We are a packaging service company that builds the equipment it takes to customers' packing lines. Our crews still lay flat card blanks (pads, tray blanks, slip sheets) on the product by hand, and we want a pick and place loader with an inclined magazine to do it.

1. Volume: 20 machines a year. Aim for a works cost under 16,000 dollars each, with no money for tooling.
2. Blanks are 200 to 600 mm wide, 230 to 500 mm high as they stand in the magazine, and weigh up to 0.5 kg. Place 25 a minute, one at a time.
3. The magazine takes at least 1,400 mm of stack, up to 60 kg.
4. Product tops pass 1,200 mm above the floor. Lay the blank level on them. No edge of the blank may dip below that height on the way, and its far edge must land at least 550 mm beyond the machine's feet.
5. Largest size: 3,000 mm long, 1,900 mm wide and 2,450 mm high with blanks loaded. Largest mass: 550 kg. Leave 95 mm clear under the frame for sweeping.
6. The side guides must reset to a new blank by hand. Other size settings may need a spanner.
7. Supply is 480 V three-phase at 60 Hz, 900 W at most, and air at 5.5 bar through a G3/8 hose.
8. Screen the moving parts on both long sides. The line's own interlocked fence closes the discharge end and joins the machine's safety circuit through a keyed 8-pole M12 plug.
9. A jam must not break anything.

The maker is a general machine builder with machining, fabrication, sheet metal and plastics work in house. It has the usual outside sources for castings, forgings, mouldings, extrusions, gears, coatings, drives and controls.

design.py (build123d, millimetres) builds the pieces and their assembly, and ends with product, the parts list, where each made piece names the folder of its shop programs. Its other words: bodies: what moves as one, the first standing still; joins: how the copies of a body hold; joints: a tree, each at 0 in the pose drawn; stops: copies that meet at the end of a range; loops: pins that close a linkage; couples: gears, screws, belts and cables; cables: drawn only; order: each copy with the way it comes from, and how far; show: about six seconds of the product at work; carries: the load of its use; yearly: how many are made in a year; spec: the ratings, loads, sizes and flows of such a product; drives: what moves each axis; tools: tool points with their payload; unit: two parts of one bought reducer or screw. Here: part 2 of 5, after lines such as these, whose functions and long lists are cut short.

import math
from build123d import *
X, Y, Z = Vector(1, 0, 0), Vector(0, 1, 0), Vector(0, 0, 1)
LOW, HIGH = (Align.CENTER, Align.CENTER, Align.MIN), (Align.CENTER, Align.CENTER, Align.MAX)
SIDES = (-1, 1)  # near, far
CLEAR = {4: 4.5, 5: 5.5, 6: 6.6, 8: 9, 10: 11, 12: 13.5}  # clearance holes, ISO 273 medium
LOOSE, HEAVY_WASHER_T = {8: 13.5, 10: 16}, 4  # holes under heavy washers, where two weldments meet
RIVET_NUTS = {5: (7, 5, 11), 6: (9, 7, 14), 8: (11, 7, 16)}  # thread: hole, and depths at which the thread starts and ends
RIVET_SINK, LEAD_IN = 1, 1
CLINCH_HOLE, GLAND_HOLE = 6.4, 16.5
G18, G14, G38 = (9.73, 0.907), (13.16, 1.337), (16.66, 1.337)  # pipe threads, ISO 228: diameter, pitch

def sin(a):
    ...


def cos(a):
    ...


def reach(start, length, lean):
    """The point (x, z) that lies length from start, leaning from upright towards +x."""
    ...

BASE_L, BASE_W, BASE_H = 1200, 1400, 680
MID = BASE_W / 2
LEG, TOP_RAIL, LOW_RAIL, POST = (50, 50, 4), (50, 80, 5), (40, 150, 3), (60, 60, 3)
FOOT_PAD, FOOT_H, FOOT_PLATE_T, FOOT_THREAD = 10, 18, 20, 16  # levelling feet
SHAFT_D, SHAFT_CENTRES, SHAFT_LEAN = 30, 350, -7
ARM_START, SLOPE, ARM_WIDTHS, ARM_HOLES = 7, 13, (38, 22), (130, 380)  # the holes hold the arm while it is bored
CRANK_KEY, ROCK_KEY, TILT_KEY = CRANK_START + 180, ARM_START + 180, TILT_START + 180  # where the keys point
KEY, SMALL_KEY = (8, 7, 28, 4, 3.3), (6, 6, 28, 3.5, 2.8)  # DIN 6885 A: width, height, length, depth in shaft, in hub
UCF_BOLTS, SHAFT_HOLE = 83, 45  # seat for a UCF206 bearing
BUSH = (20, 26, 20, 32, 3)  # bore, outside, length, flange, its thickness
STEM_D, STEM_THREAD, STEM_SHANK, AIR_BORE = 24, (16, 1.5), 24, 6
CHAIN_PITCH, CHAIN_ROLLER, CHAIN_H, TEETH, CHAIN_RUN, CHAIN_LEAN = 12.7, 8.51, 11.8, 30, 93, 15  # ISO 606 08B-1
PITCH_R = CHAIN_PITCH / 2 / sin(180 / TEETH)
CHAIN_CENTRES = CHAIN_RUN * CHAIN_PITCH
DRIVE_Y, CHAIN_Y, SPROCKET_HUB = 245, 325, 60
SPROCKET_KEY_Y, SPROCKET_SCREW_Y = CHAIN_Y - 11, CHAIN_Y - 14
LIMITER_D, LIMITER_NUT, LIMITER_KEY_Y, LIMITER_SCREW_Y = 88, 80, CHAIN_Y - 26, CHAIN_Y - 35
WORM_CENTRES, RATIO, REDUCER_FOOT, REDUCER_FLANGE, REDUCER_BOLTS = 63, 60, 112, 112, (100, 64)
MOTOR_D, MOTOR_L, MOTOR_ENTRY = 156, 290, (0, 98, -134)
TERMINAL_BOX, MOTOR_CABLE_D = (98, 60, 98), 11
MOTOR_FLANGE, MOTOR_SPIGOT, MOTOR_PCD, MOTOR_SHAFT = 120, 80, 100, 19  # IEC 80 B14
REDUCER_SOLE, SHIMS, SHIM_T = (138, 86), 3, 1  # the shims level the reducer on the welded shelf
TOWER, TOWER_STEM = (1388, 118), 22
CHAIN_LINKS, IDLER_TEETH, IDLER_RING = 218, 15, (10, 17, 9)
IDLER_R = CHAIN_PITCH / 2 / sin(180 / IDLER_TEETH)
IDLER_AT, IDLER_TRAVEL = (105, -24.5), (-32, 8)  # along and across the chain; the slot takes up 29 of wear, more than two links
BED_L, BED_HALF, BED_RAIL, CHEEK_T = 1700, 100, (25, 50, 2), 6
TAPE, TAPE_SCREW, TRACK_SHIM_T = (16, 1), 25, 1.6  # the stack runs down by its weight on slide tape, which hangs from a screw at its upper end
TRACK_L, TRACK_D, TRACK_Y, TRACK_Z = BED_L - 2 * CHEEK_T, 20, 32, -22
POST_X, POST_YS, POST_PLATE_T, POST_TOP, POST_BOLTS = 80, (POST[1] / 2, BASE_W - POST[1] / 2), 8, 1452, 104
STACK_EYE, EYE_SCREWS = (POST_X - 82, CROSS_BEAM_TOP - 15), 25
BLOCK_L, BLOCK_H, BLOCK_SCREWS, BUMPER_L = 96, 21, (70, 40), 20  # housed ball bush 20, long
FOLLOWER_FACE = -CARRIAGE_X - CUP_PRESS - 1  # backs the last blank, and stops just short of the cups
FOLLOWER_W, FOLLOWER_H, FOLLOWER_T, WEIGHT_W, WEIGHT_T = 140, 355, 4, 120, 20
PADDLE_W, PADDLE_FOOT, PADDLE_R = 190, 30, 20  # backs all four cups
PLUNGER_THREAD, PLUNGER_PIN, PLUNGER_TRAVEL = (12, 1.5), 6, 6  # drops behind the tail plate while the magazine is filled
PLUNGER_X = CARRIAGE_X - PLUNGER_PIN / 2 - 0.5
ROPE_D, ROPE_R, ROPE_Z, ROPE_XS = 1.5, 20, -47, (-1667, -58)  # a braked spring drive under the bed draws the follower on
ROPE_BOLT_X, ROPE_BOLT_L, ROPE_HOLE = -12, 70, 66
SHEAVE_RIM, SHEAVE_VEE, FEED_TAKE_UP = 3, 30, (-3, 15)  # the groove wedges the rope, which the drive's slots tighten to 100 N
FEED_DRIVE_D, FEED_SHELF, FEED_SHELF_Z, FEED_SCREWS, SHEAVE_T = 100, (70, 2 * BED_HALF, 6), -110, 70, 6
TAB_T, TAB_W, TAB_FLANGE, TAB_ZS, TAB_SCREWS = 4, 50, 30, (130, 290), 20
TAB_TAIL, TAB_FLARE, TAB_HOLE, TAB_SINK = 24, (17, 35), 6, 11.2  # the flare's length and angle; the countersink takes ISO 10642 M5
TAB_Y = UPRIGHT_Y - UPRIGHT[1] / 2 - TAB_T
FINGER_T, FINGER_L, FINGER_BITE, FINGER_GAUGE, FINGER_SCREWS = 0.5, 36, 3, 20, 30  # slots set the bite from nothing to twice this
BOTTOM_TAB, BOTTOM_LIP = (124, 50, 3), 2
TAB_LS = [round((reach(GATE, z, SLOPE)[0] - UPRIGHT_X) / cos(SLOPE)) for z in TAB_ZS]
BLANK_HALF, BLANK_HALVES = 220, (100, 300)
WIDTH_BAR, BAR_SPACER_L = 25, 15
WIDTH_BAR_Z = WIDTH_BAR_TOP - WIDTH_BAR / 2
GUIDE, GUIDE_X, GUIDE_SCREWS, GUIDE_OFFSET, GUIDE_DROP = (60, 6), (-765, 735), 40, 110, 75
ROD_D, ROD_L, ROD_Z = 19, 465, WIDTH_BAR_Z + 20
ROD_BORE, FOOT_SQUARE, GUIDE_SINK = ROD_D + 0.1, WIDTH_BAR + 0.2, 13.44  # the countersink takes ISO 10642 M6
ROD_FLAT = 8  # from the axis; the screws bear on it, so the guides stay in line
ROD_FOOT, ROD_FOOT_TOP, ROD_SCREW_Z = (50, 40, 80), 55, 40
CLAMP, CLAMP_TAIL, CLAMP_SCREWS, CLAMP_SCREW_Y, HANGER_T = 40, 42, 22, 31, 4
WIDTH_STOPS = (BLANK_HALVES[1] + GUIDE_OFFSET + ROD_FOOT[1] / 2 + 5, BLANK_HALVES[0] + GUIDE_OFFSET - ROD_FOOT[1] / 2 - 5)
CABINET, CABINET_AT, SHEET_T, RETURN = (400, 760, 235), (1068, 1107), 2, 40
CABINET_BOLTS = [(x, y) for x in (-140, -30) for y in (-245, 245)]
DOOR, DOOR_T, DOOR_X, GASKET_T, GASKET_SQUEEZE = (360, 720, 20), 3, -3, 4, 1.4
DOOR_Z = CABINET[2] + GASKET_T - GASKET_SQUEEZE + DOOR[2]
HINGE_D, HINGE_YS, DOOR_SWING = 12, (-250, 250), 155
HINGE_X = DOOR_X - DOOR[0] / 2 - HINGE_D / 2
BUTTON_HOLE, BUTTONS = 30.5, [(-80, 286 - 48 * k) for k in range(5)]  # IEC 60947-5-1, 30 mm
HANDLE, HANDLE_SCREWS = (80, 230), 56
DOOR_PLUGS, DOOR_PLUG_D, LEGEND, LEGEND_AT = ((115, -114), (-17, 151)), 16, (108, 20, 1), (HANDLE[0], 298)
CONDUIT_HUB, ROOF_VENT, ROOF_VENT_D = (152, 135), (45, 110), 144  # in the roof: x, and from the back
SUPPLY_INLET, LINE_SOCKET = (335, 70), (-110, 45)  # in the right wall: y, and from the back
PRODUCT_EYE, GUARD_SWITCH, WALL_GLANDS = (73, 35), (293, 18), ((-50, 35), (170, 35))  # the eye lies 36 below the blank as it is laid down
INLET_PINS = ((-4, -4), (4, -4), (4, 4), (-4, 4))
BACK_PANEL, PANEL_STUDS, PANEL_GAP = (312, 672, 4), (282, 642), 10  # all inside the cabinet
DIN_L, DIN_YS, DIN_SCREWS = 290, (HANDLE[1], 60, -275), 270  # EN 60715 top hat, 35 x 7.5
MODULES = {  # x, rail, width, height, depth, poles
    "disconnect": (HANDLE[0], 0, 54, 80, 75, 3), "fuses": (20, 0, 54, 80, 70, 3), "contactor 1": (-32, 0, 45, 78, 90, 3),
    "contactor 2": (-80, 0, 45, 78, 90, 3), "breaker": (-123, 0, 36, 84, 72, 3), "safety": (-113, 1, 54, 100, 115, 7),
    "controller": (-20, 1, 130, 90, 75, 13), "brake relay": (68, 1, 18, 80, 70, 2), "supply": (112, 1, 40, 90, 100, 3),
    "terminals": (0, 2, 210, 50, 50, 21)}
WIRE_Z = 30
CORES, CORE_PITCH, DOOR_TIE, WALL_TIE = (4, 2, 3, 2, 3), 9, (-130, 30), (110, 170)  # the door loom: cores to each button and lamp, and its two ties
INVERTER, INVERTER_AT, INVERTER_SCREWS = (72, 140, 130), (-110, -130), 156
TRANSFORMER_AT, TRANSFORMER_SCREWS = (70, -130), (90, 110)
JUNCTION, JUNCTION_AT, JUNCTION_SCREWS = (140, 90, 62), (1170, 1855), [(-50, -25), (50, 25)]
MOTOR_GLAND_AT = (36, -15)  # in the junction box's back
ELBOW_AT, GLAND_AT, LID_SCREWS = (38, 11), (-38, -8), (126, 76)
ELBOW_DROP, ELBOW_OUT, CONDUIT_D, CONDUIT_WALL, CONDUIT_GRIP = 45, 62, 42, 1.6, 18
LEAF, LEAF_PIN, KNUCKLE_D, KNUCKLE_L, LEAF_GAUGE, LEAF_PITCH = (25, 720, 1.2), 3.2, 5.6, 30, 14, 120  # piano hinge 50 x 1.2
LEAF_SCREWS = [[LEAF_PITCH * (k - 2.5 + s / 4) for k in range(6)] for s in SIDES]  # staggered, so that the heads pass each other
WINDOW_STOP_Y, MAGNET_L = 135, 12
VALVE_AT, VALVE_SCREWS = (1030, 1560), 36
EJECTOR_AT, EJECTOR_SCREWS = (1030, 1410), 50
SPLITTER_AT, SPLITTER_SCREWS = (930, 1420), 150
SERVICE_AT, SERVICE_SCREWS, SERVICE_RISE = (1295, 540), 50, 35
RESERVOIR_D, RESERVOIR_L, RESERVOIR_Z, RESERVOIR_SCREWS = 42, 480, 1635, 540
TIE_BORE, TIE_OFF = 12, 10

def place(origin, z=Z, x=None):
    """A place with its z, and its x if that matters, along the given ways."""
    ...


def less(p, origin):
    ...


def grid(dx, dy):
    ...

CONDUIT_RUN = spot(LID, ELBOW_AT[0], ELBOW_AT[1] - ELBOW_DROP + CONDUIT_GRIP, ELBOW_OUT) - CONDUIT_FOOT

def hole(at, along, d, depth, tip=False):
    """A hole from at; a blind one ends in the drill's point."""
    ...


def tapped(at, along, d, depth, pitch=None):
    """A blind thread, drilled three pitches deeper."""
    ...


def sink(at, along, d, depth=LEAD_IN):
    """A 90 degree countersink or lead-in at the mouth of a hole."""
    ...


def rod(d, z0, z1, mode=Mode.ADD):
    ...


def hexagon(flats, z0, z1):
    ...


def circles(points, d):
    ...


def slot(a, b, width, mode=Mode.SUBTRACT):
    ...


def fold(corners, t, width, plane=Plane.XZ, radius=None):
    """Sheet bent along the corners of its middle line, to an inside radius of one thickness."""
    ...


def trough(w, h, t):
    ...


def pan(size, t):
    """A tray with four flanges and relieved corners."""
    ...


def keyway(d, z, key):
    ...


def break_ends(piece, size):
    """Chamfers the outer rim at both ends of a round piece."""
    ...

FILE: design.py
def make_track_bar():
    with BuildPart() as bar:
        rod(TRACK_D, TRACK_SHIM_T, TRACK_L)  # short of the welded bed by its shim
        tapped((0, 0, TRACK_SHIM_T), Z, 8, 18)
        tapped((0, 0, TRACK_L), -Z, 8, 18)
    return bar.part


CARRIAGE_SCREWS = [(x, y + s * TRACK_Y) for s in SIDES for x, y in grid(*BLOCK_SCREWS)]


def make_follower():
    face = FOLLOWER_FACE
    with BuildPart() as follower:
        fold([(-BLOCK_L / 2, FOLLOWER_T / 2), (face - FOLLOWER_T / 2, FOLLOWER_T / 2), (face - FOLLOWER_T / 2, FOLLOWER_H)], FOLLOWER_T, FOLLOWER_W)
        with BuildSketch(Plane.YZ.offset(face)):
            with Locations((0, PADDLE_FOOT)):
                RectangleRounded(PADDLE_W, FOLLOWER_H - PADDLE_FOOT, PADDLE_R, align=(Align.CENTER, Align.MIN))
        extrude(amount=-FOLLOWER_T)
        hole((ROPE_BOLT_X, 0), Z, CLEAR[8], FOLLOWER_T)
        for p in CARRIAGE_SCREWS:
            hole(p, Z, CLEAR[6], FOLLOWER_T)
    return follower.part


def make_follower_gusset():
    back, t = FOLLOWER_FACE - FOLLOWER_T, FOLLOWER_T
    with BuildPart() as gusset:
        with BuildSketch():
            Polygon((-BLOCK_L / 2, t), (back - 2 * t, t), (back, 3 * t), (back, 220), (back - 10, 220), (-BLOCK_L / 2, t + 10), align=None)
        extrude(amount=t)
    return gusset.part


def make_follower_weight():
    with BuildPart() as weight:
        with BuildSketch():
            RectangleRounded(BLOCK_L, WEIGHT_W, 6)
            slot((0, 0), (PLUNGER_X, 0), 30, Mode.ADD)
            circles(CARRIAGE_SCREWS, CLEAR[6])
            circles([(ROPE_BOLT_X, 0)], 8)
            circles([(PLUNGER_X, 0)], PLUNGER_THREAD[0])
        extrude(amount=WEIGHT_T)
    return weight.part


def make_bottom_tab():
    with BuildPart() as tab:
        with BuildSketch():
            with Locations((0, TAPE[1] + BOTTOM_LIP - TRACK_Z)):
                RectangleRounded(*BOTTOM_TAB[:2], 6, align=(Align.CENTER, Align.MAX))
            for s in SIDES:
                slot((s * TRACK_Y, -BOTTOM_LIP), (s * TRACK_Y, BOTTOM_LIP), CLEAR[8])
        extrude(amount=BOTTOM_TAB[2])
    return tab.part


def side_tab(length):
    """A flush cheek of the gate: flared where the stack comes in, flanged outward for its finger."""
    heel = (-length - TAB_TAIL, TAB_T / 2)
    with BuildPart() as tab:
        fold([reach(heel, TAB_FLARE[0], TAB_FLARE[1] - 90), heel, (-TAB_T / 2, TAB_T / 2), (-TAB_T / 2, TAB_FLANGE)], TAB_T, TAB_W)
        for s in SIDES:
            hole((-length, s * TAB_SCREWS / 2), Z, TAB_HOLE, TAB_T)
            sink((-length, s * TAB_SCREWS / 2), Z, TAB_HOLE, (TAB_SINK - TAB_HOLE) / 2)
            hole((0, s * FINGER_SCREWS / 2, FINGER_GAUGE), -X, 4, TAB_T)
    return tab.part


def make_gate_finger():
    with BuildPart() as finger:
        with BuildSketch():
            with Locations((0, BLANK_HALF - FINGER_BITE - TAB_Y - FINGER_GAUGE)):
                RectangleRounded(TAB_W, FINGER_L, 3, align=(Align.CENTER, Align.MIN))
            for s in SIDES:
                slot((s * FINGER_SCREWS / 2, -FINGER_BITE), (s * FINGER_SCREWS / 2, FINGER_BITE), CLEAR[4])
        extrude(amount=FINGER_T)
    return finger.part


def make_lower_tab():
    return side_tab(TAB_LS[0])


def make_upper_tab():
    return side_tab(TAB_LS[1])


# Side guides

def make_width_bar():
    with BuildPart() as bar:
        Box(WIDTH_BAR, BASE_W, WIDTH_BAR)
        for s, y in zip(SIDES, POST_YS):
            hole((0, y - MID, WIDTH_BAR / 2), -Z, LOOSE[8], WIDTH_BAR)
            for stop in WIDTH_STOPS:
                tapped((0, s * stop, WIDTH_BAR / 2), -Z, 6, 14)
    return bar.part


def make_rod_foot():
    with BuildPart() as foot:
        with Locations((0, 0, ROD_FOOT_TOP)):
            Box(*ROD_FOOT, align=HIGH)
        Box(FOOT_SQUARE, ROD_FOOT[1], FOOT_SQUARE, mode=Mode.SUBTRACT)
        hole((0, 0, ROD_FOOT_TOP), -Z, ROD_BORE, WIDTH_BAR_Z + ROD_FOOT_TOP - ROD_Z - 0.3, tip=True)  # the rod's chamfer seats in the cone
        for z in (0, ROD_SCREW_Z):
            hole((-ROD_FOOT[0] / 2, 0, z), X, 8, ROD_FOOT[0] / 2)
    return foot.part


def make_guide_rod():
    with BuildPart() as bar:
        rod(ROD_D, 0, ROD_L)
        break_ends(bar, 0.5)
        tapped((0, 0, ROD_L), -Z, 8, 18)
        split(bisect_by=Plane.YZ.offset(-ROD_FLAT))
    return bar.part


def make_guide_clamp():
    with BuildPart() as clamp:
        with Locations((0, (CLAMP_TAIL - CLAMP / 2) / 2)):
            Box(CLAMP, CLAMP / 2 + CLAMP_TAIL, CLAMP)
        Hole(ROD_BORE / 2)
        hole((-CLAMP / 2, 0, 0), X, 8, CLAMP)  # takes the wing screw from either side
        for s in SIDES:
            tapped((s * CLAMP_SCREWS / 2, CLAMP_SCREW_Y, -CLAMP / 2), Z, 6, 14)
    return clamp.part


def make_guide_hanger():
    back, drop = GUIDE_OFFSET - GUIDE[1], GUIDE_DROP - CLAMP / 2
    with BuildPart() as hanger:
        fold([(CLAMP / 2 + 1, HANGER_T / 2), (back - HANGER_T / 2, HANGER_T / 2), (back - HANGER_T / 2, drop + 20)], HANGER_T, GUIDE_SCREWS + 24, Plane.YZ)
        for s in SIDES:
            hole((s * CLAMP_SCREWS / 2, CLAMP_SCREW_Y), Z, CLEAR[6], HANGER_T)
        with BuildSketch(Plane.XZ.offset(-back)):
            with Locations(*[(s * GUIDE_SCREWS / 2 * cos(SLOPE), drop) for s in SIDES]):
                SlotCenterToCenter(GUIDE_SCREWS * sin(SLOPE), CLEAR[6], rotation=90)  # takes the slope on either side
        extrude(amount=HANGER_T, mode=Mode.SUBTRACT)
    return hanger.part


def make_side_guide():
    with BuildPart() as guide:
        with Locations((sum(GUIDE_X) / 2, 0)):
            Box(GUIDE_X[1] - GUIDE_X[0], *GUIDE, align=HIGH)
        with GridLocations(GUIDE_SCREWS, 0, 2, 1):
            CounterSinkHole(CLEAR[6] / 2, GUIDE_SINK / 2, counter_sink_angle=90)
    return guide.part


# Cabinet

def make_cabinet_shell():
    w, h, depth = CABINET
    front = depth - SHEET_T / 2
    with BuildPart() as shell:
        fold([(RETURN - w / 2, front), *trough(w, front, SHEET_T), (w / 2 - RETURN, front)], SHEET_T, h - 2 * SHEET_T)
        for p in CABINET_BOLTS:
            hole(p, Z, CLEAR[8], SHEET_T)
        sensors = [(y + s * EYE_SCREWS / 2, z) for y, z in (PRODUCT_EYE, GUARD_SWITCH) for s in SIDES]
        for spots, d in ((sensors, CLEAR[4]), ((*WALL_GLANDS, LINE_SOCKET), GLAND_HOLE), ([SUPPLY_INLET], 25.5)):
            for p in spots:
                hole((w / 2, *p), -X, d, SHEET_T)
    return shell.part


def cabinet_end(holes=()):
    """Roof or floor, with a lip that completes the frame round the opening."""
    w, _, depth = CABINET
    lip = w - 2 * RETURN - 1
    with BuildPart() as end:
        with BuildSketch():
            RectangleRounded(w, depth, 2 * SHEET_T, align=(Align.CENTER, Align.MIN))
            with Locations((0, depth)):
                Rectangle(lip + 2 * SHEET_T, 6 * SHEET_T, mode=Mode.SUBTRACT)  # bend reliefs
        extrude(amount=SHEET_T)
        fold([(depth - RETURN, SHEET_T / 2), (depth - SHEET_T / 2, SHEET_T / 2), (depth - SHEET_T / 2, RETURN)], SHEET_T, lip, Plane.YZ)
        for p, d in holes:
            hole(p, Z, d, SHEET_T)
    return end.part


def make_cabinet_roof():
    return cabinet_end([(CONDUIT_HUB, 40.5), (ROOF_VENT, 40.5)])


def make_cabinet_floor():
    return cabinet_end()


def make_door():
    def inside(x, y):
        return x - DOOR_X, -y

    with BuildPart() as door:
        pan(DOOR, DOOR_T)  # its corners are welded shut and dressed, so that the rim seals all round; drawn open
        for p in (*BUTTONS, HANDLE):
            hole(inside(*p), Z, BUTTON_HOLE, DOOR_T)
        for p in DOOR_PLUGS:
            hole(inside(*p), Z, DOOR_PLUG_D, DOOR_T)
        for s in SIDES:
            hole(inside(HANDLE[0], HANDLE[1] + s * HANDLE_SCREWS / 2), Z, CLEAR[5], DOOR_T)
    return door.part


def make_door_gasket():
    with BuildPart() as gasket:
        with BuildSketch():
            Rectangle(DOOR[0] + 7, DOOR[1] + 7)
            Rectangle(DOOR[0] - 30, DOOR[1] - 30, mode=Mode.SUBTRACT)
            with Locations(*[(HINGE_X - DOOR_X, y) for y in HINGE_YS]):
                Rectangle(HINGE_D, 70, mode=Mode.SUBTRACT)
        extrude(amount=GASKET_T)
    return gasket.part


DIN_SPOTS = [(s * DIN_SCREWS / 2, y) for y in DIN_YS for s in SIDES]
GEAR_SPOTS = [(INVERTER_AT[0], INVERTER_AT[1] + s * INVERTER_SCREWS / 2) for s in SIDES] + [(TRANSFORMER_AT[0] + x, TRANSFORMER_AT[1] + y) for x, y in grid(*TRANSFORMER_SCREWS)]


def make_back_panel():
    with BuildPart() as panel:
        with BuildSketch():
            RectangleRounded(*BACK_PANEL[:2], 5)
            circles(grid(*PANEL_STUDS), CLEAR[6])
            circles(DIN_SPOTS + GEAR_SPOTS, 4)
        extrude(amount=BACK_PANEL[2])
    return panel.part


# Standard fasteners

HEXAGON = {4: (7, 2.8, 3.2), 6: (10, 4, 5.2), 8: (13, 5.3, 6.8), 10: (16, 6.4, 8.4), 12: (18, 7.5, 10.8)}  # across flats, head, nut
SOCKET = {4: (7, 3), 6: (10, 5), 8: (13, 6)}  # head, key
FLAT_KEY = {4: 2.5, 5: 3, 6: 4}  # of button and countersunk heads
HAND_SCREW_L = 16


def make_bolt(d, length):
    with BuildPart() as bolt:
        rod(d, -length, 0)
        chamfer(bolt.edges().sort_by(Axis.Z)[0], 0.6)
        hexagon(HEXAGON[d][0], 0, HEXAGON[d][1])
    return bolt.part


def make_flange_bolt():
    with BuildPart() as bolt:  # DIN 6921 M6 x 16
        add(make_bolt(6, 16))
        hexagon(HEXAGON[6][0], 0, 6.6)
        rod(14.2, 0, 1.1)
        with Locations((0, 0, 1.1)):
            Cone(7.1, 4.5, 1, align=LOW)
    return bolt.part


def make_rope_bolt():
    with BuildPart() as bolt:
        add(make_bolt(8, ROPE_BOLT_L))
        hole((4, 0, -ROPE_HOLE), -X, 2, 8)
    return bolt.part


def make_cap_screw(d, length):
    with BuildPart() as screw:
        rod(d, -length, 0)
        rod(SOCKET[d][0], 0, d)
        break_ends(screw, 0.4)
        with BuildSketch(Plane.XY.offset(d)):
            RegularPolygon(SOCKET[d][1] / 2, 6, major_radius=False)
        extrude(amount=-0.55 * d, mode=Mode.SUBTRACT)
    return screw.part


def make_button_screw(length, d=5):
    head, crown, height = 0.95 * d, 0.38 * d, 0.55 * d
    with BuildPart() as screw:
        with BuildSketch(Plane.XZ):
            with BuildLine():
                Polyline((crown, height), (0, height), (0, -length), (d / 2, -length), (d / 2, 0), (head, 0), (head, 0.4))
                RadiusArc((head, 0.4), (crown, height), -1.1 * d)
            make_face()
        revolve()
        with BuildSketch(Plane.XY.offset(height)):
            RegularPolygon(FLAT_KEY[d] / 2, 6, major_radius=False)
        extrude(amount=-0.4 * d, mode=Mode.SUBTRACT)
    return screw.part


def make_countersunk_screw(d, length):
    with BuildPart() as screw:
        rod(d, -length, 0)
        Cone(d / 2, 1.12 * d, 0.62 * d, align=HIGH)
        with BuildSketch():
            RegularPolygon(FLAT_KEY[d] / 2, 6, major_radius=False)
        extrude(amount=-0.43 * d, mode=Mode.SUBTRACT)
    return screw.part


def make_set_screw(d, length):
    with BuildPart() as screw:
        rod(d, -length, 0)
        chamfer(screw.edges().sort_by(Axis.Z)[0], 0.6)
        with BuildSketch():
            RegularPolygon(d / 4, 6, major_radius=False)
        extrude(amount=-d / 2, mode=Mode.SUBTRACT)
    return screw.part


def make_nut(d, flats=None, height=None):
    with BuildPart() as nut:
        hexagon(flats or HEXAGON[d][0], 0, height or HEXAGON[d][2])
        Hole(d / 2)
    return nut.part


def make_rivet_nut(d):
    size, neck, length = RIVET_NUTS[d]
    with BuildPart() as nut:  # at its set length, without the fold behind the wall
        rod(size, -length, 0)
        Cone(size / 2, size / 2 + RIVET_SINK, RIVET_SINK, align=HIGH)
        Hole(d / 2)
        rod(d + 0.8, -neck, 0, Mode.SUBTRACT)
    return nut.part


def make_clinch_nut():
    with BuildPart() as nut:
        rod(CLINCH_HOLE, -0.9, 0)
        rod(8.7, 0, 2)
        Hole(5 / 2)
    return nut.part


def make_key(key):
    with BuildPart() as piece:
        with BuildSketch():
            SlotOverall(key[2], key[0])
        extrude(amount=key[1])
    return piece.part


def make_weld_stud(collar):
    with BuildPart() as piece:
        rod(16, 0, collar)
        rod(6, collar, collar + 12)
    return piece.part


def make_standoff(length, stud_length):
    with BuildPart() as piece:
        hexagon(10, 0, length)
        rod(6, -stud_length, 0)
        rod(6, length - 14, length, Mode.SUBTRACT)
    return piece.part


def make_levelling_foot():
    with BuildPart() as foot:
        Cone(23, 20, 5, align=LOW)
        hexagon(24, 5, FOOT_PAD)
        rod(FOOT_THREAD, FOOT_PAD, FOOT_PAD + 60)
    return foot.part


def make_tube_plug():
    with BuildPart() as plug:
        with BuildSketch():
            RectangleRounded(*POST[:2], 2 * POST[2])
        extrude(amount=4)
        with BuildSketch():
            RectangleRounded(POST[0] - 2 * POST[2], POST[1] - 2 * POST[2], POST[2])
            Rectangle(POST[0] - 12, POST[1] - 12, mode=Mode.SUBTRACT)
        extrude(amount=-14)
    return plug.part


def make_door_plug():
    with BuildPart() as plug:
        rod(DOOR_PLUG_D + 0.4, -8, 0)
        Cone(11, 9, 2, align=LOW)
    return plug.part


def make_window_stop():
    with BuildPart() as bumper:
        Cone(5, 6, 6, align=HIGH)
    return bumper.part


def make_guard_magnet():
    with BuildPart() as magnet:
        rod(20, 0, MAGNET_L)
        rod(5, 0, 8, Mode.SUBTRACT)
    return magnet.part


def make_hinge_leaf(k):
    """The fixed (0) or the moving (1) leaf of the piano hinge; the pin is pinched in the fixed one."""
    s = -SIDES[k]
    with BuildPart() as leaf:
        with Locations((s * LEAF[0] / 2, 0)):
            Box(*LEAF, align=LOW)
        with Locations(place((0, 0, KNUCKLE_D / 2), Y)):
            Cylinder(KNUCKLE_D / 2, LEAF[1])
        with Locations((0, s * KNUCKLE_L / 2)):
            with GridLocations(0, 2 * KNUCKLE_L, 1, LEAF[1] // KNUCKLE_L // 2):
                Box(KNUCKLE_D + 0.6, KNUCKLE_L + 0.2, 3 * KNUCKLE_D, mode=Mode.SUBTRACT)
        with Locations(place((0, 0, KNUCKLE_D / 2), Y)):
            Cylinder(LEAF_PIN / 2 + 0.03 * k, LEAF[1], mode=Mode.SUBTRACT if k else Mode.ADD)
        for y in LEAF_SCREWS[k]:
            hole((s * LEAF_GAUGE, y), Z, CLEAR[4], LEAF[2])
    return leaf.part


def make_plunger_body():
    with BuildPart() as body:
        rod(PLUNGER_THREAD[0], -WEIGHT_T, 0)
        hexagon(14, 0, 7)
        Hole(PLUNGER_PIN / 2 + 0.03)
        rod(9, -12, PLUNGER_TRAVEL - 8, Mode.SUBTRACT)  # the spring is left out
    return body.part


def make_plunger_pin():
    with BuildPart() as pin:
        rod(25, 20, 31)
        fillet(pin.edges().filter_by(GeomType.CIRCLE), 4)
        rod(15, 7.3, 20)
        rod(PLUNGER_PIN, -WEIGHT_T - PLUNGER_TRAVEL, 8)
        rod(8.8, -12, -8)
    return pin.part


def make_feed_drive():
    seat = ROPE_Z - SHEAVE_T / 2 - FEED_SHELF_Z
    with BuildPart() as case:
        rod(FEED_DRIVE_D, 0, seat - 4)
        fillet(case.edges().sort_by(Axis.Z)[-1], 5)
        rod(16, seat - 4, seat)
        rod(8, seat, seat + SHEAVE_T)
        for s in SIDES:
            hole((0, s * FEED_SCREWS / 2), Z, 6, 12)
    return case.part


def make_sheave():
    with BuildPart() as sheave:
        Cylinder(ROPE_R + SHEAVE_RIM, SHEAVE_T)
        Cylinder(ROPE_R + SHEAVE_RIM, 2 * ROPE_D, mode=Mode.SUBTRACT)
        Cylinder(ROPE_R - ROPE_D / 2, SHEAVE_T)
        Hole(4)
    return sheave.part


def make_feed_sheave():
    root, rim = ROPE_R - ROPE_D / 2 / sin(SHEAVE_VEE / 2), ROPE_R + SHEAVE_RIM
    mouth = (rim - root) * math.tan(math.radians(SHEAVE_VEE / 2))
    with BuildPart() as sheave:
        Cylinder(rim, SHEAVE_T)
        with BuildSketch(Plane.XZ):
            Polygon((root, 0), (rim, -mouth), (rim, mouth), align=None)
        revolve(mode=Mode.SUBTRACT)
        Hole(4)
    return sheave.part


def make_pulley_bracket():
    axle, seat = ROPE_XS[0] + BED_L - CHEEK_T, ROPE_Z - SHEAVE_T / 2 - TRACK_Z
    with BuildPart() as bracket:
        with BuildSketch(Plane.XY.offset(seat - 1)):
            Polygon((0, -10), (10, -10), (axle + 10, ROPE_R - 5), (axle + 10, ROPE_R + 10), (axle - 10, ROPE_R + 10), (0, 10), align=None)
        extrude(amount=-4)
        with Locations((0, 0, seat - 1)):
            Box(3, 20, 11 - seat, align=(Align.MIN, Align.CENTER, Align.MIN))
        with Locations((axle, ROPE_R)):
            rod(16, seat - 1, seat)
            rod(8, seat, seat + SHEAVE_T)
        with Locations(place((0, 0, 0), X)):
            rod(16, 0, 12)
            rod(8, 0, 12, Mode.SUBTRACT)
    return bracket.part


def make_ball_knob():
    with BuildPart() as knob:
        with Locations((0, 0, 17)):
            Sphere(20)
        split(bisect_by=Plane.XY)
        rod(8, 0, 16, Mode.SUBTRACT)
    return knob.part


def make_wing_screw():
    with BuildPart() as screw:
        rod(8, -HAND_SCREW_L, 0)
        Cone(8, 6.25, 10, align=LOW)
        with BuildSketch(Plane.XZ):
            for s in SIDES:
                slot((s * 5, 7), (s * 14, 14), 11, Mode.ADD)
        extrude(amount=2, both=True)
    return screw.part


def make_clamping_lever(d, length):
    with BuildPart() as lever:
        for x, z, w, h in ((0, 18, 6, 4.5), (20, 22, 5, 4), (42, 31, 6, 4), (63, 35, 6.5, 3.7)):
            with BuildSketch(Plane((x, 0, z), x_dir=Y, z_dir=X)):
                Ellipse(w, h)
        loft()
        rod(d, -length, 0)
        rod(HEXAGON[d][0], 0, 6)
        rod(18.5, 6, 26)
    return lever.part


# Bearings and transmission

UCF_SIDE, UCF_FLANGE, UCF_HUB, UCF_MIDDLE, UCF_SEAT, UCF_RIM, UCF_GRUB_Z = 108, 14, 31, 18, 62, 39.7, 35.2
UCF_GRUBS = [Vector(cos(60), s * sin(60)) for s in SIDES]


def make_bearing_housing():
    with BuildPart() as housing:
        with BuildSketch():
            RectangleRounded(UCF_SIDE, UCF_SIDE, (UCF_SIDE - UCF_BOLTS) / 2)
            circles(grid(UCF_BOLTS, UCF_BOLTS), 12)
        extrude(amount=UCF_FLANGE)
        with Locations((0, 0, UCF_FLANGE)):
            Cone(39.5, 37, UCF_HUB - UCF_FLANGE, align=LOW)
        with Locations(place((0, 0, 23), X)):
            rod(7, 0, 47)  # grease nipple
        rod(UCF_SEAT - 4, 0, UCF_HUB, Mode.SUBTRACT)
        rod(UCF_SEAT, UCF_MIDDLE - 9.5, UCF_MIDDLE + 9.5, Mode.SUBTRACT)
    return housing.part


def make_bearing_outer_ring():
    with BuildPart() as outer:
        rod(UCF_SEAT, UCF_MIDDLE - 9.5, UCF_MIDDLE + 9.5)
        Hole((UCF_RIM + 0.1) / 2)
    return outer.part


def make_bearing_inner_ring():
    with BuildPart() as inner:
        rod(UCF_RIM, 2.1, 40.2)
        break_ends(inner, 0.6)
        Hole(SHAFT_D / 2)
        for grub in UCF_GRUBS:
            hole(grub * UCF_RIM / 2 + Z * UCF_GRUB_Z, -grub, 6, UCF_RIM / 4)
    return inner.part


def make_bush():
    bore, outside, length, flange, t = BUSH
    with BuildPart() as bush:
        rod(outside, t - length, 0)
        rod(flange, 0, t)
        break_ends(bush, 0.6)
        Hole(bore / 2)
    return bush.part


def make_buffer():
    with BuildPart() as buffer:
        rod(20, 0, 25)
        rod(6, -18, 0)
    return buffer.part


def toothed_plate(teeth, radius, seat_lean):
    with BuildSketch(Plane.XY.offset(-3.6)) as outline:
        Circle(radius + 2.6)
        with PolarLocations(radius, teeth, seat_lean):
            Circle(CHAIN_ROLLER / 2 + 0.05, mode=Mode.SUBTRACT)
            Polygon((-1.5, -4), (4, -6.3), (4, 6.3), (-1.5, 4), align=None, mode=Mode.SUBTRACT)
    extrude(outline.sketch, 7.2)


def keyed_hub(screw_y):
    rod(SHAFT_D, -50, 50, Mode.SUBTRACT)
    Box(SHAFT_D / 2 + KEY[4], KEY[0], 100, align=(Align.MIN, Align.CENTER, Align.CENTER), mode=Mode.SUBTRACT)
    hole((SPROCKET_HUB / 2, 0, screw_y - CHAIN_Y), -X, 8, 14)


def make_sprocket():
    with BuildPart() as sprocket:
        toothed_plate(TEETH, PITCH_R, CHAIN_LEAN + 90 - CRANK_KEY)
        rod(SPROCKET_HUB, -24.4, -3.6)
        keyed_hub(SPROCKET_SCREW_Y)
    return sprocket.part


def make_torque_limiter():
    with BuildPart() as limiter:  # one solid with its sprocket, as it runs until a jam makes it slip
        toothed_plate(TEETH, PITCH_R, CHAIN_LEAN + 90 - CRANK_KEY)
        rod(LIMITER_D, -11, 15)  # flange, linings and pressure plate
        with Locations((0, 0, -11)):
            Cone(LIMITER_NUT / 2 - 6, LIMITER_D / 2 - 2, 5, align=HIGH)  # disc spring
        rod(LIMITER_NUT, -28, -16)
        rod(SPROCKET_HUB, -42, -28)
        keyed_hub(LIMITER_SCREW_Y)
    return limiter.part


def cross_run(a, b):
    """The lean of the line from a sprocket to the idler or back, the angle from there to where the chain leaves, and the pitches of that run."""
    dx, dy = less(b, a)
    turn = math.acos((PITCH_R + IDLER_R) / math.hypot(dx, dy))
    return math.degrees(math.atan2(dx, dy)), math.degrees(turn), math.hypot(dx, dy) * math.sin(turn) / CHAIN_PITCH


SHORT_RUN, LONG_RUN = cross_run(IDLER_AT, (0, 0)), cross_run(IDLER_AT, (CHAIN_CENTRES, 0))
IDLER_ON, IDLER_OFF = SHORT_RUN[0] + SHORT_RUN[1], LONG_RUN[0] - LONG_RUN[1]  # where the chain meets and leaves the idler
IDLER_SEAT = IDLER_ON - ((180 - IDLER_ON) * TEETH / 360 + SHORT_RUN[2]) * 360 / IDLER_TEETH
WRAPS = (((0, 0), PITCH_R, 0, IDLER_ON - 180), (IDLER_AT, IDLER_R, IDLER_ON, IDLER_OFF), ((CHAIN_CENTRES, 0), PITCH_R, IDLER_OFF + 180, 0))


def make_idler():
    with BuildPart() as idler:
        toothed_plate(IDLER_TEETH, IDLER_R, 90 - IDLER_SEAT)
        Cylinder(18, IDLER_RING[2] - 0.2)
        Hole((IDLER_RING[1] + 0.1) / 2)
    return idler.part


def chain_line(grow=0):
    """Wraps and runs in turn, from the crankshaft's tight side by way of the idler."""
    with BuildLine(mode=Mode.PRIVATE):
        arcs = [ThreePointArc(*[reach(centre, r + math.copysign(1, on - off) * grow, lean) for lean in (on, (on + off) / 2, off)]) for centre, r, on, off in WRAPS]
        return [edge for arc, after in zip(arcs, arcs[1:] + arcs[:1]) for edge in (arc, Line(arc @ 1, after @ 0))]


def make_chain():
    pitches = [(180 - IDLER_ON) * TEETH / 360, SHORT_RUN[2], (IDLER_OFF - IDLER_ON) * IDLER_TEETH / 360, 0, (180 + IDLER_OFF) * TEETH / 360, CHAIN_RUN]
    pitches[3] = CHAIN_LINKS - sum(pitches)  # the slack run
    ends = [round(sum(pitches[:k]), 6) for k in range(7)]
    rollers = [edge @ ((k - a) / (b - a)) for edge, a, b in zip(chain_line(), ends, ends[1:]) for k in range(math.ceil(a), math.ceil(b))]
    outer, inner = chain_line(CHAIN_H / 2), chain_line(-CHAIN_H / 2)
    with BuildPart() as chain:  # the side plates as two endless bands
        with BuildSketch(Plane.XY.offset(3.9), Plane.XY.offset(-7.2)):
            make_face([line.edge() for line in outer])
            make_face([line.edge() for line in inner], mode=Mode.SUBTRACT)
        extrude(amount=3.3, dir=Z)
        with Locations(*rollers):
            Cylinder(CHAIN_ROLLER / 2, 7.8)
    return chain.part


# Worm reducer and brake motor

MOTOR_BOLTS = grid(MOTOR_PCD * cos(45), MOTOR_PCD * cos(45))
WHEEL_BEARING, WORM_BEARING = (30, 55, 17), (20, 47, 15)  # taper roller, 32006 and 30204


def make_reducer_case():
    worm = place((0, -WORM_CENTRES, 0), X, Z)
    with BuildPart() as case:
        Cylinder(74, 90)
        fillet(case.edges().filter_by(GeomType.CIRCLE), 8)
        with BuildSketch(Plane.XZ.offset(20)):
            RectangleRounded(*REDUCER_SOLE, 8)
        extrude(amount=REDUCER_FOOT - 20)
        rod(116, -51.5, 51.5)  # bearing covers
        rod(66, 51.5, 56)
        with PolarLocations(47, 6):
            rod(11, 51.5, 55.5)
        with Locations(place((0, 0, 0), Y)):
            rod(14, 70, 86)  # breather
        with Locations(worm):
            rod(60, -REDUCER_FLANGE, 75)
            rod(MOTOR_FLANGE, -REDUCER_FLANGE, 10 - REDUCER_FLANGE)
            rod(MOTOR_SPIGOT, -REDUCER_FLANGE, 4 - REDUCER_FLANGE, Mode.SUBTRACT)
            rod(WORM_BEARING[1], -REDUCER_FLANGE, 61, Mode.SUBTRACT)
            with Locations(*MOTOR_BOLTS):
                rod(CLEAR[6], -REDUCER_FLANGE, 10 - REDUCER_FLANGE, Mode.SUBTRACT)
        rod(128, -24, 24, Mode.SUBTRACT)  # oil room
        rod(WHEEL_BEARING[1], -41, 41, Mode.SUBTRACT)
        rod(47, -52, 44, Mode.SUBTRACT)
        for x, z in grid(*REDUCER_BOLTS):
            hole((x, -REDUCER_FOOT, z), Y, 8, 16)
    return case.part


def make_output_shaft():
    with BuildPart() as piece:
        rod(SHAFT_D, -41, CHAIN_Y - DRIVE_Y + 5)
        rod(38, -24, 24)
        break_ends(piece, 1)
        keyway(SHAFT_D, SPROCKET_KEY_Y - DRIVE_Y, KEY)
    return piece.part


def make_worm_wheel():
    with BuildPart() as wheel:  # 60 teeth, drawn to the pitch line
        rod(102, -12, 12)
        Torus(WORM_CENTRES, 15.3, mode=Mode.SUBTRACT)
        Hole(19)
    return wheel.part


def make_worm():
    with BuildPart() as worm:  # one start, drawn to the pitch line
        rod(30, 5, REDUCER_FLANGE - 62)
        rod(WORM_BEARING[0], REDUCER_FLANGE - 62, REDUCER_FLANGE + 60)
        rod(25, REDUCER_FLANGE - 45, REDUCER_FLANGE + 45)
        rod(30, REDUCER_FLANGE - 22, REDUCER_FLANGE + 22)
        with BuildSketch():
            Circle(MOTOR_SHAFT / 2)
            Rectangle(12.3, 6, align=(Align.MIN, Align.CENTER))
        extrude(amount=42, mode=Mode.SUBTRACT)
    return worm.part


def make_motor_housing():
    with BuildPart() as housing:
        with BuildSketch(Plane.XY.offset(-42)):
            Circle(69)
            with PolarLocations(72, 24, 7.5):
                Rectangle(11, 3)  # fins
        extrude(amount=-128)
        rod(150, -42, -24)
        rod(MOTOR_D - 3, -182, -170)
        rod(MOTOR_FLANGE, -24, 0)
        rod(MOTOR_SPIGOT, 0, 3)
        with Locations((0, 92, MOTOR_ENTRY[2])):
            Box(*TERMINAL_BOX, align=LOW)
        hole(MOTOR_ENTRY, Z, 20, 15)
        rod(124, -165, -30, Mode.SUBTRACT)
        rod(47, -179, -16, Mode.SUBTRACT)
        rod(21, -182, 3, Mode.SUBTRACT)
        for p in MOTOR_BOLTS:
            hole(p, -Z, 6, 12)
    return housing.part


def make_motor_stator():
    with BuildPart() as stator:
        rod(124, -135, -60)
        rod(110, -158, -37)  # winding heads
        rod(72, -158, -37, Mode.SUBTRACT)
    return stator.part


def make_motor_rotor():
    with BuildPart() as rotor:
        rod(MOTOR_SHAFT, 0, 40)
        rod(20, 15 - MOTOR_L, 0)
        rod(25, -165, -30)
        rod(71.4, -135, -60)
        with Locations((9, 0, 22)):
            Box(6, 6, 30)  # key
    return rotor.part


def make_brake_magnet():
    with BuildPart() as magnet:
        rod(103, -228, -182)
        rod(82, -190, -182, Mode.SUBTRACT)  # room for the disc
        rod(30, -228, -182, Mode.SUBTRACT)
    return magnet.part


def make_motor_fan():
    with BuildPart() as fan:
        with BuildSketch():
            Circle(16)
            with PolarLocations(38, 7):
                Rectangle(48, 3)
            circles([(0, 0)], 20)
        extrude(amount=28)
    return fan.part


def make_motor_cowl():
    with BuildPart() as cowl:
        rod(MOTOR_D, -MOTOR_L, -171)
        fillet(cowl.edges().sort_by(Axis.Z)[0], 4)
        rod(MOTOR_D - 3, 2 - MOTOR_L, -171, Mode.SUBTRACT)
        with BuildSketch(Plane.XY.offset(-MOTOR_L)):
            with PolarLocations(44, 18):
                Rectangle(40, 6)  # air grille
        extrude(amount=2, mode=Mode.SUBTRACT)
    return cowl.part


# Air

def port(at, along, d, length=14):
    """A push-in port or cable entry that stands out from at."""
    with Locations(place(at, along)):
        rod(d + 6, -1, length)
        rod(d + 0.2, 2, length, Mode.SUBTRACT)

def make_push_in_fitting():
    with BuildPart() as fitting:
        rod(G18[0], -6, 0)
        hexagon(13, 0, 8)
        rod(12.5, 8, 20)
        Hole(2.8)
        rod(8.2, 4, 20, Mode.SUBTRACT)
    return fitting.part


def loop(bore, height):
    with Locations(place((0, 0, height), X)):
        Cylinder(bore / 2 + 1.5, 6)
        Cylinder(bore / 2, 6, mode=Mode.SUBTRACT)


def make_clip(bore, height):
    with BuildPart() as clip:
        rod(4, -10, 0)
        with Locations(*[(0, 0, -1.6 * k) for k in range(1, 7)]):
            Cylinder(CLEAR[6] / 2 + 0.3, 0.6)  # the fins fold back in the hole
        rod(14, 0, 3)
        loop(bore, height)
    return clip.part


def make_loom_tie():
    with BuildPart() as tie:
        Box(28, 28, 3, align=LOW)
        loop(TIE_BORE, TIE_OFF)
    return tie.part


def make_air_inlet():
    with BuildPart() as inlet:
        rod(G38[0], -20, 0)
        hexagon(24, 0, 10)
        rod(22, 10, 35)
        Hole(5)
        rod(18.2, 15, 35, Mode.SUBTRACT)
    return inlet.part


def make_service_unit():
    with BuildPart() as unit:
        with Locations((0, 12, 0)):
            Box(76, 66, 3, align=LOW)  # wall bracket
        with Locations((0, 0, 3)):
            Box(90, 42, 48, align=LOW)
        with Locations(place((18, 0, 28), Y)):
            rod(40, -115, 0)  # filter bowl
        with Locations(place((0, 0, 28), Y)):
            rod(32, 0, 68)  # regulator knob
        with Locations(place((-28, 0, 28), Y)):
            rod(26, -45, 0)  # lockout knob
        with Locations((18, 0)):
            rod(42, 51, 72)  # gauge
        port((-26, 0, 51), Z, 18)
        port((45, 0, 28), X, 8)
        for s in SIDES:
            hole((s * SERVICE_SCREWS / 2, SERVICE_RISE), Z, CLEAR[5], 3)
    return unit.part


def make_reservoir():
    axis = RESERVOIR_D / 2 + 2
    with BuildPart() as tank:
        with Locations(place((0, 0, axis), Y)):
            Cylinder(RESERVOIR_D / 2, RESERVOIR_L)
        fillet(tank.edges().filter_by(GeomType.CIRCLE), 6)
        for s in SIDES:
            with Locations((0, s * RESERVOIR_L / 2)):
                Box(24, 80, 3, align=LOW)  # feet
            hole((0, s * RESERVOIR_SCREWS / 2), Z, CLEAR[5], 3)
            port((0, s * RESERVOIR_L / 2, axis), s * Y, 8)
        with Locations(place((0, 0, axis), Y)):
            Cylinder(RESERVOIR_D / 2 - 1.5, RESERVOIR_L - 20, mode=Mode.SUBTRACT)
            Cylinder(AIR_BORE / 2, RESERVOIR_L + 10, mode=Mode.SUBTRACT)
    return tank.part


def two_holes(pitch, depth):
    for s in SIDES:
        hole((0, s * pitch / 2), Z, CLEAR[4], depth)


def make_valve():
    with BuildPart() as valve:
        Box(35, 66, 22, align=LOW)
        with Locations((-32, 0, 0)):
            Box(30, 28, 22, align=LOW)  # coil
        port((-47, 0, 11), -X, 5)
        for s in SIDES:
            port((0, s * 33, 11), s * Y, 8)
        two_holes(VALVE_SCREWS, 22)
    return valve.part


def make_ejector():
    with BuildPart() as ejector:
        Box(30, 80, 22, align=LOW)
        rod(28, 22, 70)  # vacuum filter
        with Locations(place((15, 0, 11), X)):
            rod(18, 0, 30)  # silencer
        port((-15, 0, 11), -X, 5)  # vacuum switch
        for s in SIDES:
            port((0, s * 40, 11), s * Y, 8)
        two_holes(EJECTOR_SCREWS, 22)
    return ejector.part


# Sensors and wiring hardware

SPLITTER_PORTS = [54 - 18 * k for k in range(7)]


def make_splitter():
    with BuildPart() as box:
        Box(32, SPLITTER_SCREWS + 16, 22, align=LOW)
        for y in SPLITTER_PORTS:
            port((0, y, 22), Z, 5)
        with Locations((-22, -40, 0)):
            Box(14, 30, 40, align=LOW)
        port((-29, -40, 26), -X, 18)
        two_holes(SPLITTER_SCREWS, 22)
    return box.part


def make_sensor():
    with BuildPart() as sensor:
        with BuildSketch():
            RectangleRounded(24, 54, 3)
        extrude(amount=22)
        port((0, -27, 11), -Y, 5)
        two_holes(EYE_SCREWS, 22)
    return sensor.part


def make_proximity_switch():
    with BuildPart() as switch:
        rod(12, -45, 0)
        rod(5.2, -45, -35, Mode.SUBTRACT)
    return switch.part


GROMMET = ((45, -JUNCTION[1] / 2, 32), Y, 10, 5)  # place, way in, hole, cable


def make_grommet(d, cable):
    with BuildPart() as grommet:
        rod(d, 0, 3)
        rod(d + 3, -2, 0)
        rod(d + 2, 3, 5)
        Hole((cable + 0.2) / 2)
    return grommet.part


def make_junction_box():
    w, h, depth = JUNCTION
    with BuildPart() as box:
        with BuildSketch():
            RectangleRounded(w, h, 8)
        extrude(amount=depth)
        offset(amount=-3, openings=box.faces().sort_by(Axis.Z)[-1])
        with Locations((0, 0, 3)):
            Box(24, 70, 24, align=LOW)  # terminal strip
        with Locations(*grid(*LID_SCREWS)):
            rod(11, 0, depth)
            rod(4, depth - 12, depth, Mode.SUBTRACT)
        hole(*GROMMET[:3], 3)
        hole(MOTOR_GLAND_AT, Z, 20.5, 3)
        for p in JUNCTION_SCREWS:
            hole(p, Z, CLEAR[5], 3)
    return box.part


def make_junction_lid():
    with BuildPart() as lid:
        with BuildSketch():
            RectangleRounded(*JUNCTION[:2], 8)
            circles([ELBOW_AT], 40)
            circles([GLAND_AT], 25)
            circles(grid(*LID_SCREWS), CLEAR[4])
        extrude(amount=-3)
    return lid.part


def make_conduit_elbow():
    with BuildPart() as elbow:
        with Locations(place((0, 0, ELBOW_OUT), -Y)):
            rod(58, -30, ELBOW_DROP)
        fillet(elbow.edges().sort_by(Axis.Y)[-1], 24)
        rod(40, -10, 0)
        rod(48, 0, ELBOW_OUT)
        rod(30, -10, ELBOW_OUT, Mode.SUBTRACT)
        hole((0, -ELBOW_DROP, ELBOW_OUT), Y, CONDUIT_D, CONDUIT_GRIP)
        hole((0, -ELBOW_DROP, ELBOW_OUT), Y, 36, ELBOW_DROP + 17)
    return elbow.part


def conduit_line():
    """An S-bend between two straight ends."""
    aside, rise = math.hypot(CONDUIT_RUN.X, CONDUIT_RUN.Y), CONDUIT_RUN.Z
    with BuildLine(Plane.XZ, mode=Mode.PRIVATE) as line:
        Line((0, 0), (0, CONDUIT_GRIP))
        lower = TangentArc((0, CONDUIT_GRIP), (aside / 2, rise / 2), tangent=(0, 1))
        TangentArc(lower @ 1, (aside, rise - CONDUIT_GRIP), tangent=lower % 1)
        Line((aside, rise - CONDUIT_GRIP), (aside, rise))
    return line.wire()


def make_conduit():
    line = conduit_line()
    with BuildPart() as conduit:
        with BuildSketch():
            Circle(CONDUIT_D / 2)
            circles([(0, 0)], CONDUIT_D - 2 * CONDUIT_WALL)
        sweep(path=line)
    return conduit.part


def make_supply_inlet():
    with BuildPart() as inlet:
        rod(25, -12, 0)
        hexagon(30, 0, 5)
        rod(26, 5, 24)
        rod(21, 8, 24, Mode.SUBTRACT)
        with Locations(*INLET_PINS):
            rod(2.4, 8, 20)  # three phases and earth
            rod(3.6, -12, -6, Mode.SUBTRACT)
        with Locations((10, 0, 8)):
            Box(3, 3, 16, align=LOW)  # key
    return inlet.part


def make_line_socket():
    with BuildPart() as piece:
        rod(16, -12, 0)
        hexagon(20, 0, 4)
        rod(15, 4, 16)
        rod(12, 7, 16, Mode.SUBTRACT)
        rod(8, 7, 15)  # insert
        rod(5.2, -12, -4, Mode.SUBTRACT)
    return piece.part


def make_roof_vent():
    with BuildPart() as vent:
        rod(ROOF_VENT_D, 8, 35)
        fillet(vent.edges().sort_by(Axis.Z)[-1], 24)
        rod(ROOF_VENT_D - 12, 8, 16, Mode.SUBTRACT)
        rod(60, 0, 16)
        rod(40, -10, 0)
        rod(32, -10, 16, Mode.SUBTRACT)
        with Locations((0, 0, 10)):
            Box(60, 20, 8, mode=Mode.SUBTRACT)  # air ways under the hood
    return vent.part


def make_gland(thread, flats, bore):
    with BuildPart() as gland:
        rod(thread, -10, 0)
        hexagon(flats, 0, 7)
        rod(flats - 2, 7, 22)
        fillet(gland.edges().sort_by(Axis.Z)[-1], 2)
        Hole(min(bore, thread - 6) / 2)
        rod(bore, 22 - CONDUIT_GRIP, 22, Mode.SUBTRACT)
    return gland.part


TOWER_JOINT = (44, 1.5)  # the thread by which the tiers screw together


def make_tower_base():
    with BuildPart() as base:
        rod(16, -TOWER_STEM, 0)
        rod(56, 0, 70)
        rod(TOWER_JOINT[0], 70, 78)
        rod(8, -TOWER_STEM, 20, Mode.SUBTRACT)
    return base.part


def make_tower_lens(height, top=False):
    with BuildPart() as lens:
        rod(52, 0, height)
        if top:
            fillet(lens.edges().sort_by(Axis.Z)[-1], 18)
        else:
            rod(TOWER_JOINT[0], height, height + 8)
        rod(TOWER_JOINT[0], 0, height - 12, Mode.SUBTRACT)
    return lens.part


# Cabinet hardware and switchgear

def make_latch_post():
    with BuildPart() as post:
        rod(14, CABINET[2] - DOOR_Z, 0)
        rod(6, -14, 0, Mode.SUBTRACT)
    return post.part


def make_latch_screw():
    with BuildPart() as screw:
        rod(6, -10, 4)
        rod(12, 4, 7)
        with Locations((0, 0, 7)):
            Box(12, 1.6, 3, mode=Mode.SUBTRACT)
    return screw.part


def make_latch_finger():
    with BuildPart() as finger:
        with BuildSketch():
            slot((-16, 0), (0, 0), 16, Mode.ADD)
            circles([(0, 0)], 6.2)
        extrude(amount=4)
        chamfer(finger.faces().sort_by(Axis.Z)[0].outer_wire().edges(), 2.5)  # rides up on to the door
    return finger.part


def core_ys(cores):
    return [CORE_PITCH * (k - (cores - 1) / 2) for k in range(cores)]


def make_operator(rise, cores, bar=False):
    """A 30 mm button, lamp or selector with its contact block, put in from behind the door."""
    with BuildPart() as operator:
        rod(30, -DOOR_T, 9)
        rod(24, 9, rise)
        if bar:
            with Locations((0, 0, rise)):
                Box(7, 22, 10, align=LOW)
        with Locations((0, 0, -DOOR_T)):
            Box(38, 42, 48, align=HIGH)
        for y in core_ys(cores):
            hole((0, y, -DOOR_T - 48), Z, 4, 8)
    return operator.part


def make_mushroom():
    with BuildPart() as head:
        rod(42, 16, 36)
        fillet(head.edges().sort_by(Axis.Z)[-1], 10)
        rod(24, 16, 24, Mode.SUBTRACT)
    return head.part


def make_disconnect_handle():
    with BuildPart() as handle:
        with BuildSketch():
            RectangleRounded(60, 100, 14)
        extrude(amount=12)
        Cone(33, 26, 34, align=LOW)
        with BuildSketch(Plane.XY.offset(22)):
            slot((0, 0), (0, -118), 28, Mode.ADD)
        extrude(amount=18)
        rod(26, -18, 0)
        with Locations((0, 0, -18)):
            Box(7.5, 7.5, 18, align=LOW, mode=Mode.SUBTRACT)  # takes the switch's square shaft
        for s in SIDES:
            hole((0, s * HANDLE_SCREWS / 2), Z, 5, 10)
    return handle.part


def make_din_rail():
    with BuildPart() as rail:
        with BuildSketch(Plane.YZ):
            Polygon((0, 0), (13.5, 0), (13.5, 6.5), (17.5, 6.5), (17.5, 7.5), (12.5, 7.5), (12.5, 1), (0, 1), align=None)
            mirror(about=Plane.YZ)
        extrude(amount=DIN_L / 2, both=True)
        for s in SIDES:
            hole((s * DIN_SCREWS / 2, 0), Z, CLEAR[4], 1)
    return rail.part


def make_module(name):
    """Switchgear that clips on the rail, with a row of terminals along each shoulder."""
    _, _, w, h, depth, poles = MODULES[name]
    with BuildPart() as module:
        with BuildSketch(Plane.YZ):
            Polygon((0, 7.5), (17.5, 7.5), (17.5, 6.5), (16.8, 6.5), (16.8, 4), (h / 2, 4), (h / 2, depth - 12), (h / 2 - 16, depth - 12), (h / 2 - 16, depth), (0, depth), align=None)
            mirror(about=Plane.YZ)
        extrude(amount=w / 2, both=True)
        with GridLocations(w / poles, h - 16, poles, 2):
            rod(5.5, depth - 15, depth - 12, Mode.SUBTRACT)
        with Locations((0, 0, WIRE_Z)):
            with GridLocations(w / poles, h, poles, 2):
                Box(6, 12, 6, mode=Mode.SUBTRACT)
        if name == "disconnect":
            with Locations((0, 0, depth)):
                Box(6, 6, DOOR_Z - SHEET_T - PANEL_GAP - BACK_PANEL[2] - depth - 8, align=LOW)
    return module.part


def make_inverter():
    w, h, depth = INVERTER
    with BuildPart() as inverter:
        Box(w, INVERTER_SCREWS + 14, 3, align=LOW)
        Box(w, h, depth, align=LOW)
        with Locations((0, 0, 4)):
            with GridLocations(9, 0, 7, 1):
                Box(5, h, 18, align=LOW, mode=Mode.SUBTRACT)  # heat sink
        with Locations((0, 35, depth)):
            Box(48, 40, 4, mode=Mode.SUBTRACT)  # keypad
        with Locations((0, 0, WIRE_Z)):
            with GridLocations(24, h, 3, 2):
                Box(6, 12, 6, mode=Mode.SUBTRACT)
        two_holes(INVERTER_SCREWS, 3)
    return inverter.part


def make_transformer():
    with BuildPart() as transformer:
        Box(TRANSFORMER_SCREWS[0] + 20, TRANSFORMER_SCREWS[1] + 16, 3, align=LOW)
        Box(120, 56, 100, align=LOW)  # core
        with BuildSketch(Plane.XY.offset(20)):
            RectangleRounded(80, 96, 12)  # windings
        extrude(amount=62)
        with Locations((0, 0, WIRE_Z)):
            with GridLocations(24, 96, 3, 2):
                Box(6, 12, 6, mode=Mode.SUBTRACT)
        for p in grid(*TRANSFORMER_SCREWS):
            hole(p, Z, CLEAR[4], 3)
    return transformer.part


# Units as sold, to their data sheets

ROD_END_FEMALE_D = 12  # bore in the ball (H7)
ROD_END_FEMALE_TH = 12  # thread
ROD_END_FEMALE_B = 16  # ball width
ROD_END_FEMALE_C = 12  # eye width
ROD_END_FEMALE_HEAD = 30  # eye diameter
ROD_END_FEMALE_BALL = 22.23  # ball diameter
ROD_END_FEMALE_H = 50  # ball's centre to the end of the shank
ROD_END_FEMALE_TL = 22  # thread length
ROD_END_FEMALE_NECK = 17.5  # shank diameter
ROD_END_FEMALE_AF = 19  # hexagon across flats
ROD_END_FEMALE_HEX = 6.5  # hexagon length


def make_rod_end_female_body():
    with BuildPart() as body:
        with Locations(Location((0, 0, 0), (90, 0, 0))):
            Cylinder(ROD_END_FEMALE_HEAD / 2, ROD_END_FEMALE_C)
        fillet(body.edges().filter_by(GeomType.CIRCLE), ROD_END_FEMALE_C * 0.15)
        with Locations((0, 0, -ROD_END_FEMALE_H)):
            Cylinder(ROD_END_FEMALE_NECK / 2, ROD_END_FEMALE_H - ROD_END_FEMALE_BALL / 4 - ROD_END_FEMALE_HEAD / 4, align=(Align.CENTER, Align.CENTER, Align.MIN))
        with BuildSketch(Plane.XY.offset(-ROD_END_FEMALE_H)):
            RegularPolygon(ROD_END_FEMALE_AF / 2, 6, major_radius=False)
        extrude(amount=ROD_END_FEMALE_HEX)
        with Locations((0, 0, -ROD_END_FEMALE_H)):
            Cylinder(ROD_END_FEMALE_TH / 2, ROD_END_FEMALE_TL, align=(Align.CENTER, Align.CENTER, Align.MIN), mode=Mode.SUBTRACT)  # tapped
        with Locations(Location((0, ROD_END_FEMALE_C / 2, 0), (90, 0, 0)), Location((0, -ROD_END_FEMALE_C / 2, 0), (90, 0, 0))):
            Cylinder(ROD_END_FEMALE_BALL * 0.35 + ROD_END_FEMALE_HEAD * 0.15, ROD_END_FEMALE_C * 0.1, mode=Mode.SUBTRACT)  # the race lies a little below the eye's faces
        Sphere(ROD_END_FEMALE_BALL / 2 + 0.03, mode=Mode.SUBTRACT)
    return body.part


def make_rod_end_female_ball():
    with BuildPart() as ball:
        Sphere(ROD_END_FEMALE_BALL / 2)
        Box(ROD_END_FEMALE_BALL, ROD_END_FEMALE_B, ROD_END_FEMALE_BALL, mode=Mode.INTERSECT)
        with Locations(Location((0, 0, 0), (90, 0, 0))):
            Cylinder(ROD_END_FEMALE_D / 2, ROD_END_FEMALE_B, mode=Mode.SUBTRACT)
    return ball.part


VACUUM_BELLOWS_CUP_D = 50  # lip diameter, free
VACUUM_BELLOWS_CUP_H = 37  # height of the rubber
VACUUM_BELLOWS_CUP_NECK = 8  # height of the neck
VACUUM_BELLOWS_CUP_WALL = 2.8  # wall thickness at the neck
VACUUM_BELLOWS_CUP_POST = 11  # diameter of the spigot that holds the cup
VACUUM_BELLOWS_CUP_FOLDS = 1  # full folds above the lip: 1 is sold as 1.5 folds, 2 as 2.5
VACUUM_BELLOWS_CUP_FOLD = 46.0  # diameter of the folds
VACUUM_BELLOWS_CUP_DT = 13.16  # thread diameter, major
VACUUM_BELLOWS_CUP_PITCH = 1.337  # thread pitch
VACUUM_BELLOWS_CUP_LT = 9.5  # thread length
VACUUM_BELLOWS_CUP_HEX = 17  # width across flats
VACUUM_BELLOWS_CUP_HEX_H = 6  # height of the hexagon
VACUUM_BELLOWS_CUP_BORE = 6  # suction bore


def make_vacuum_bellows_cup_fitting():
    up, down = (Align.CENTER, Align.CENTER, Align.MIN), (Align.CENTER, Align.CENTER, Align.MAX)
    with BuildPart() as fitting:
        with BuildSketch():
            RegularPolygon(VACUUM_BELLOWS_CUP_HEX / 2, 6, major_radius=False)
        extrude(amount=-VACUUM_BELLOWS_CUP_HEX_H)
        Cylinder(VACUUM_BELLOWS_CUP_DT / 2, VACUUM_BELLOWS_CUP_LT, align=up)
        chamfer(fitting.faces().sort_by(Axis.Z)[-1].edges(), VACUUM_BELLOWS_CUP_PITCH * 0.6)
        Cylinder(VACUUM_BELLOWS_CUP_POST / 2, VACUUM_BELLOWS_CUP_HEX_H + VACUUM_BELLOWS_CUP_NECK, align=down)  # the spigot in the cup's neck
        Cylinder(VACUUM_BELLOWS_CUP_BORE / 2, 100, mode=Mode.SUBTRACT)
    return fitting.part


def make_vacuum_bellows_cup_cup():
    top, r = -VACUUM_BELLOWS_CUP_HEX_H, VACUUM_BELLOWS_CUP_POST / 2 + VACUUM_BELLOWS_CUP_WALL
    pitch = (VACUUM_BELLOWS_CUP_H - VACUUM_BELLOWS_CUP_NECK) / (VACUUM_BELLOWS_CUP_FOLDS + 0.6)
    outside = [(r, top), (r, top - VACUUM_BELLOWS_CUP_NECK)]
    for k in range(VACUUM_BELLOWS_CUP_FOLDS):  # out to the fold, in to the next waist
        z = top - VACUUM_BELLOWS_CUP_NECK - k * pitch
        outside += [(VACUUM_BELLOWS_CUP_FOLD / 2, z - 0.45 * pitch), (VACUUM_BELLOWS_CUP_FOLD / 2, z - 0.55 * pitch), (r + 0.12 * VACUUM_BELLOWS_CUP_D, z - pitch)]
    outside += [(VACUUM_BELLOWS_CUP_D / 2, top - VACUUM_BELLOWS_CUP_H)]
    with BuildPart() as cup:
        with BuildSketch(Plane.XZ):
            with BuildLine():
                Polyline(*outside, *[(x - VACUUM_BELLOWS_CUP_WALL, z) for x, z in reversed(outside)], close=True)
            make_face()
        revolve(axis=Axis.Z)
    return cup.part


LINEAR_BALL_BUSH_HOUSED_SHAFT = 20  # shaft diameter (h6, hardened)
LINEAR_BALL_BUSH_HOUSED_H = 21  # shaft's centre from the seat
LINEAR_BALL_BUSH_HOUSED_W = 54  # width
LINEAR_BALL_BUSH_HOUSED_T = 41  # overall height
LINEAR_BALL_BUSH_HOUSED_WING = 35  # height at the screws
LINEAR_BALL_BUSH_HOUSED_D = 32  # bush diameter
LINEAR_BALL_BUSH_HOUSED_LB = 42  # length of each bush inside
LINEAR_BALL_BUSH_HOUSED_BX = 40  # screws' pitch across
LINEAR_BALL_BUSH_HOUSED_TH = 6  # thread in the seat
LINEAR_BALL_BUSH_HOUSED_DEEP = 12  # thread depth
LINEAR_BALL_BUSH_HOUSED_HOLE = 5.2  # hole on through the block, for a smaller screw from the far side
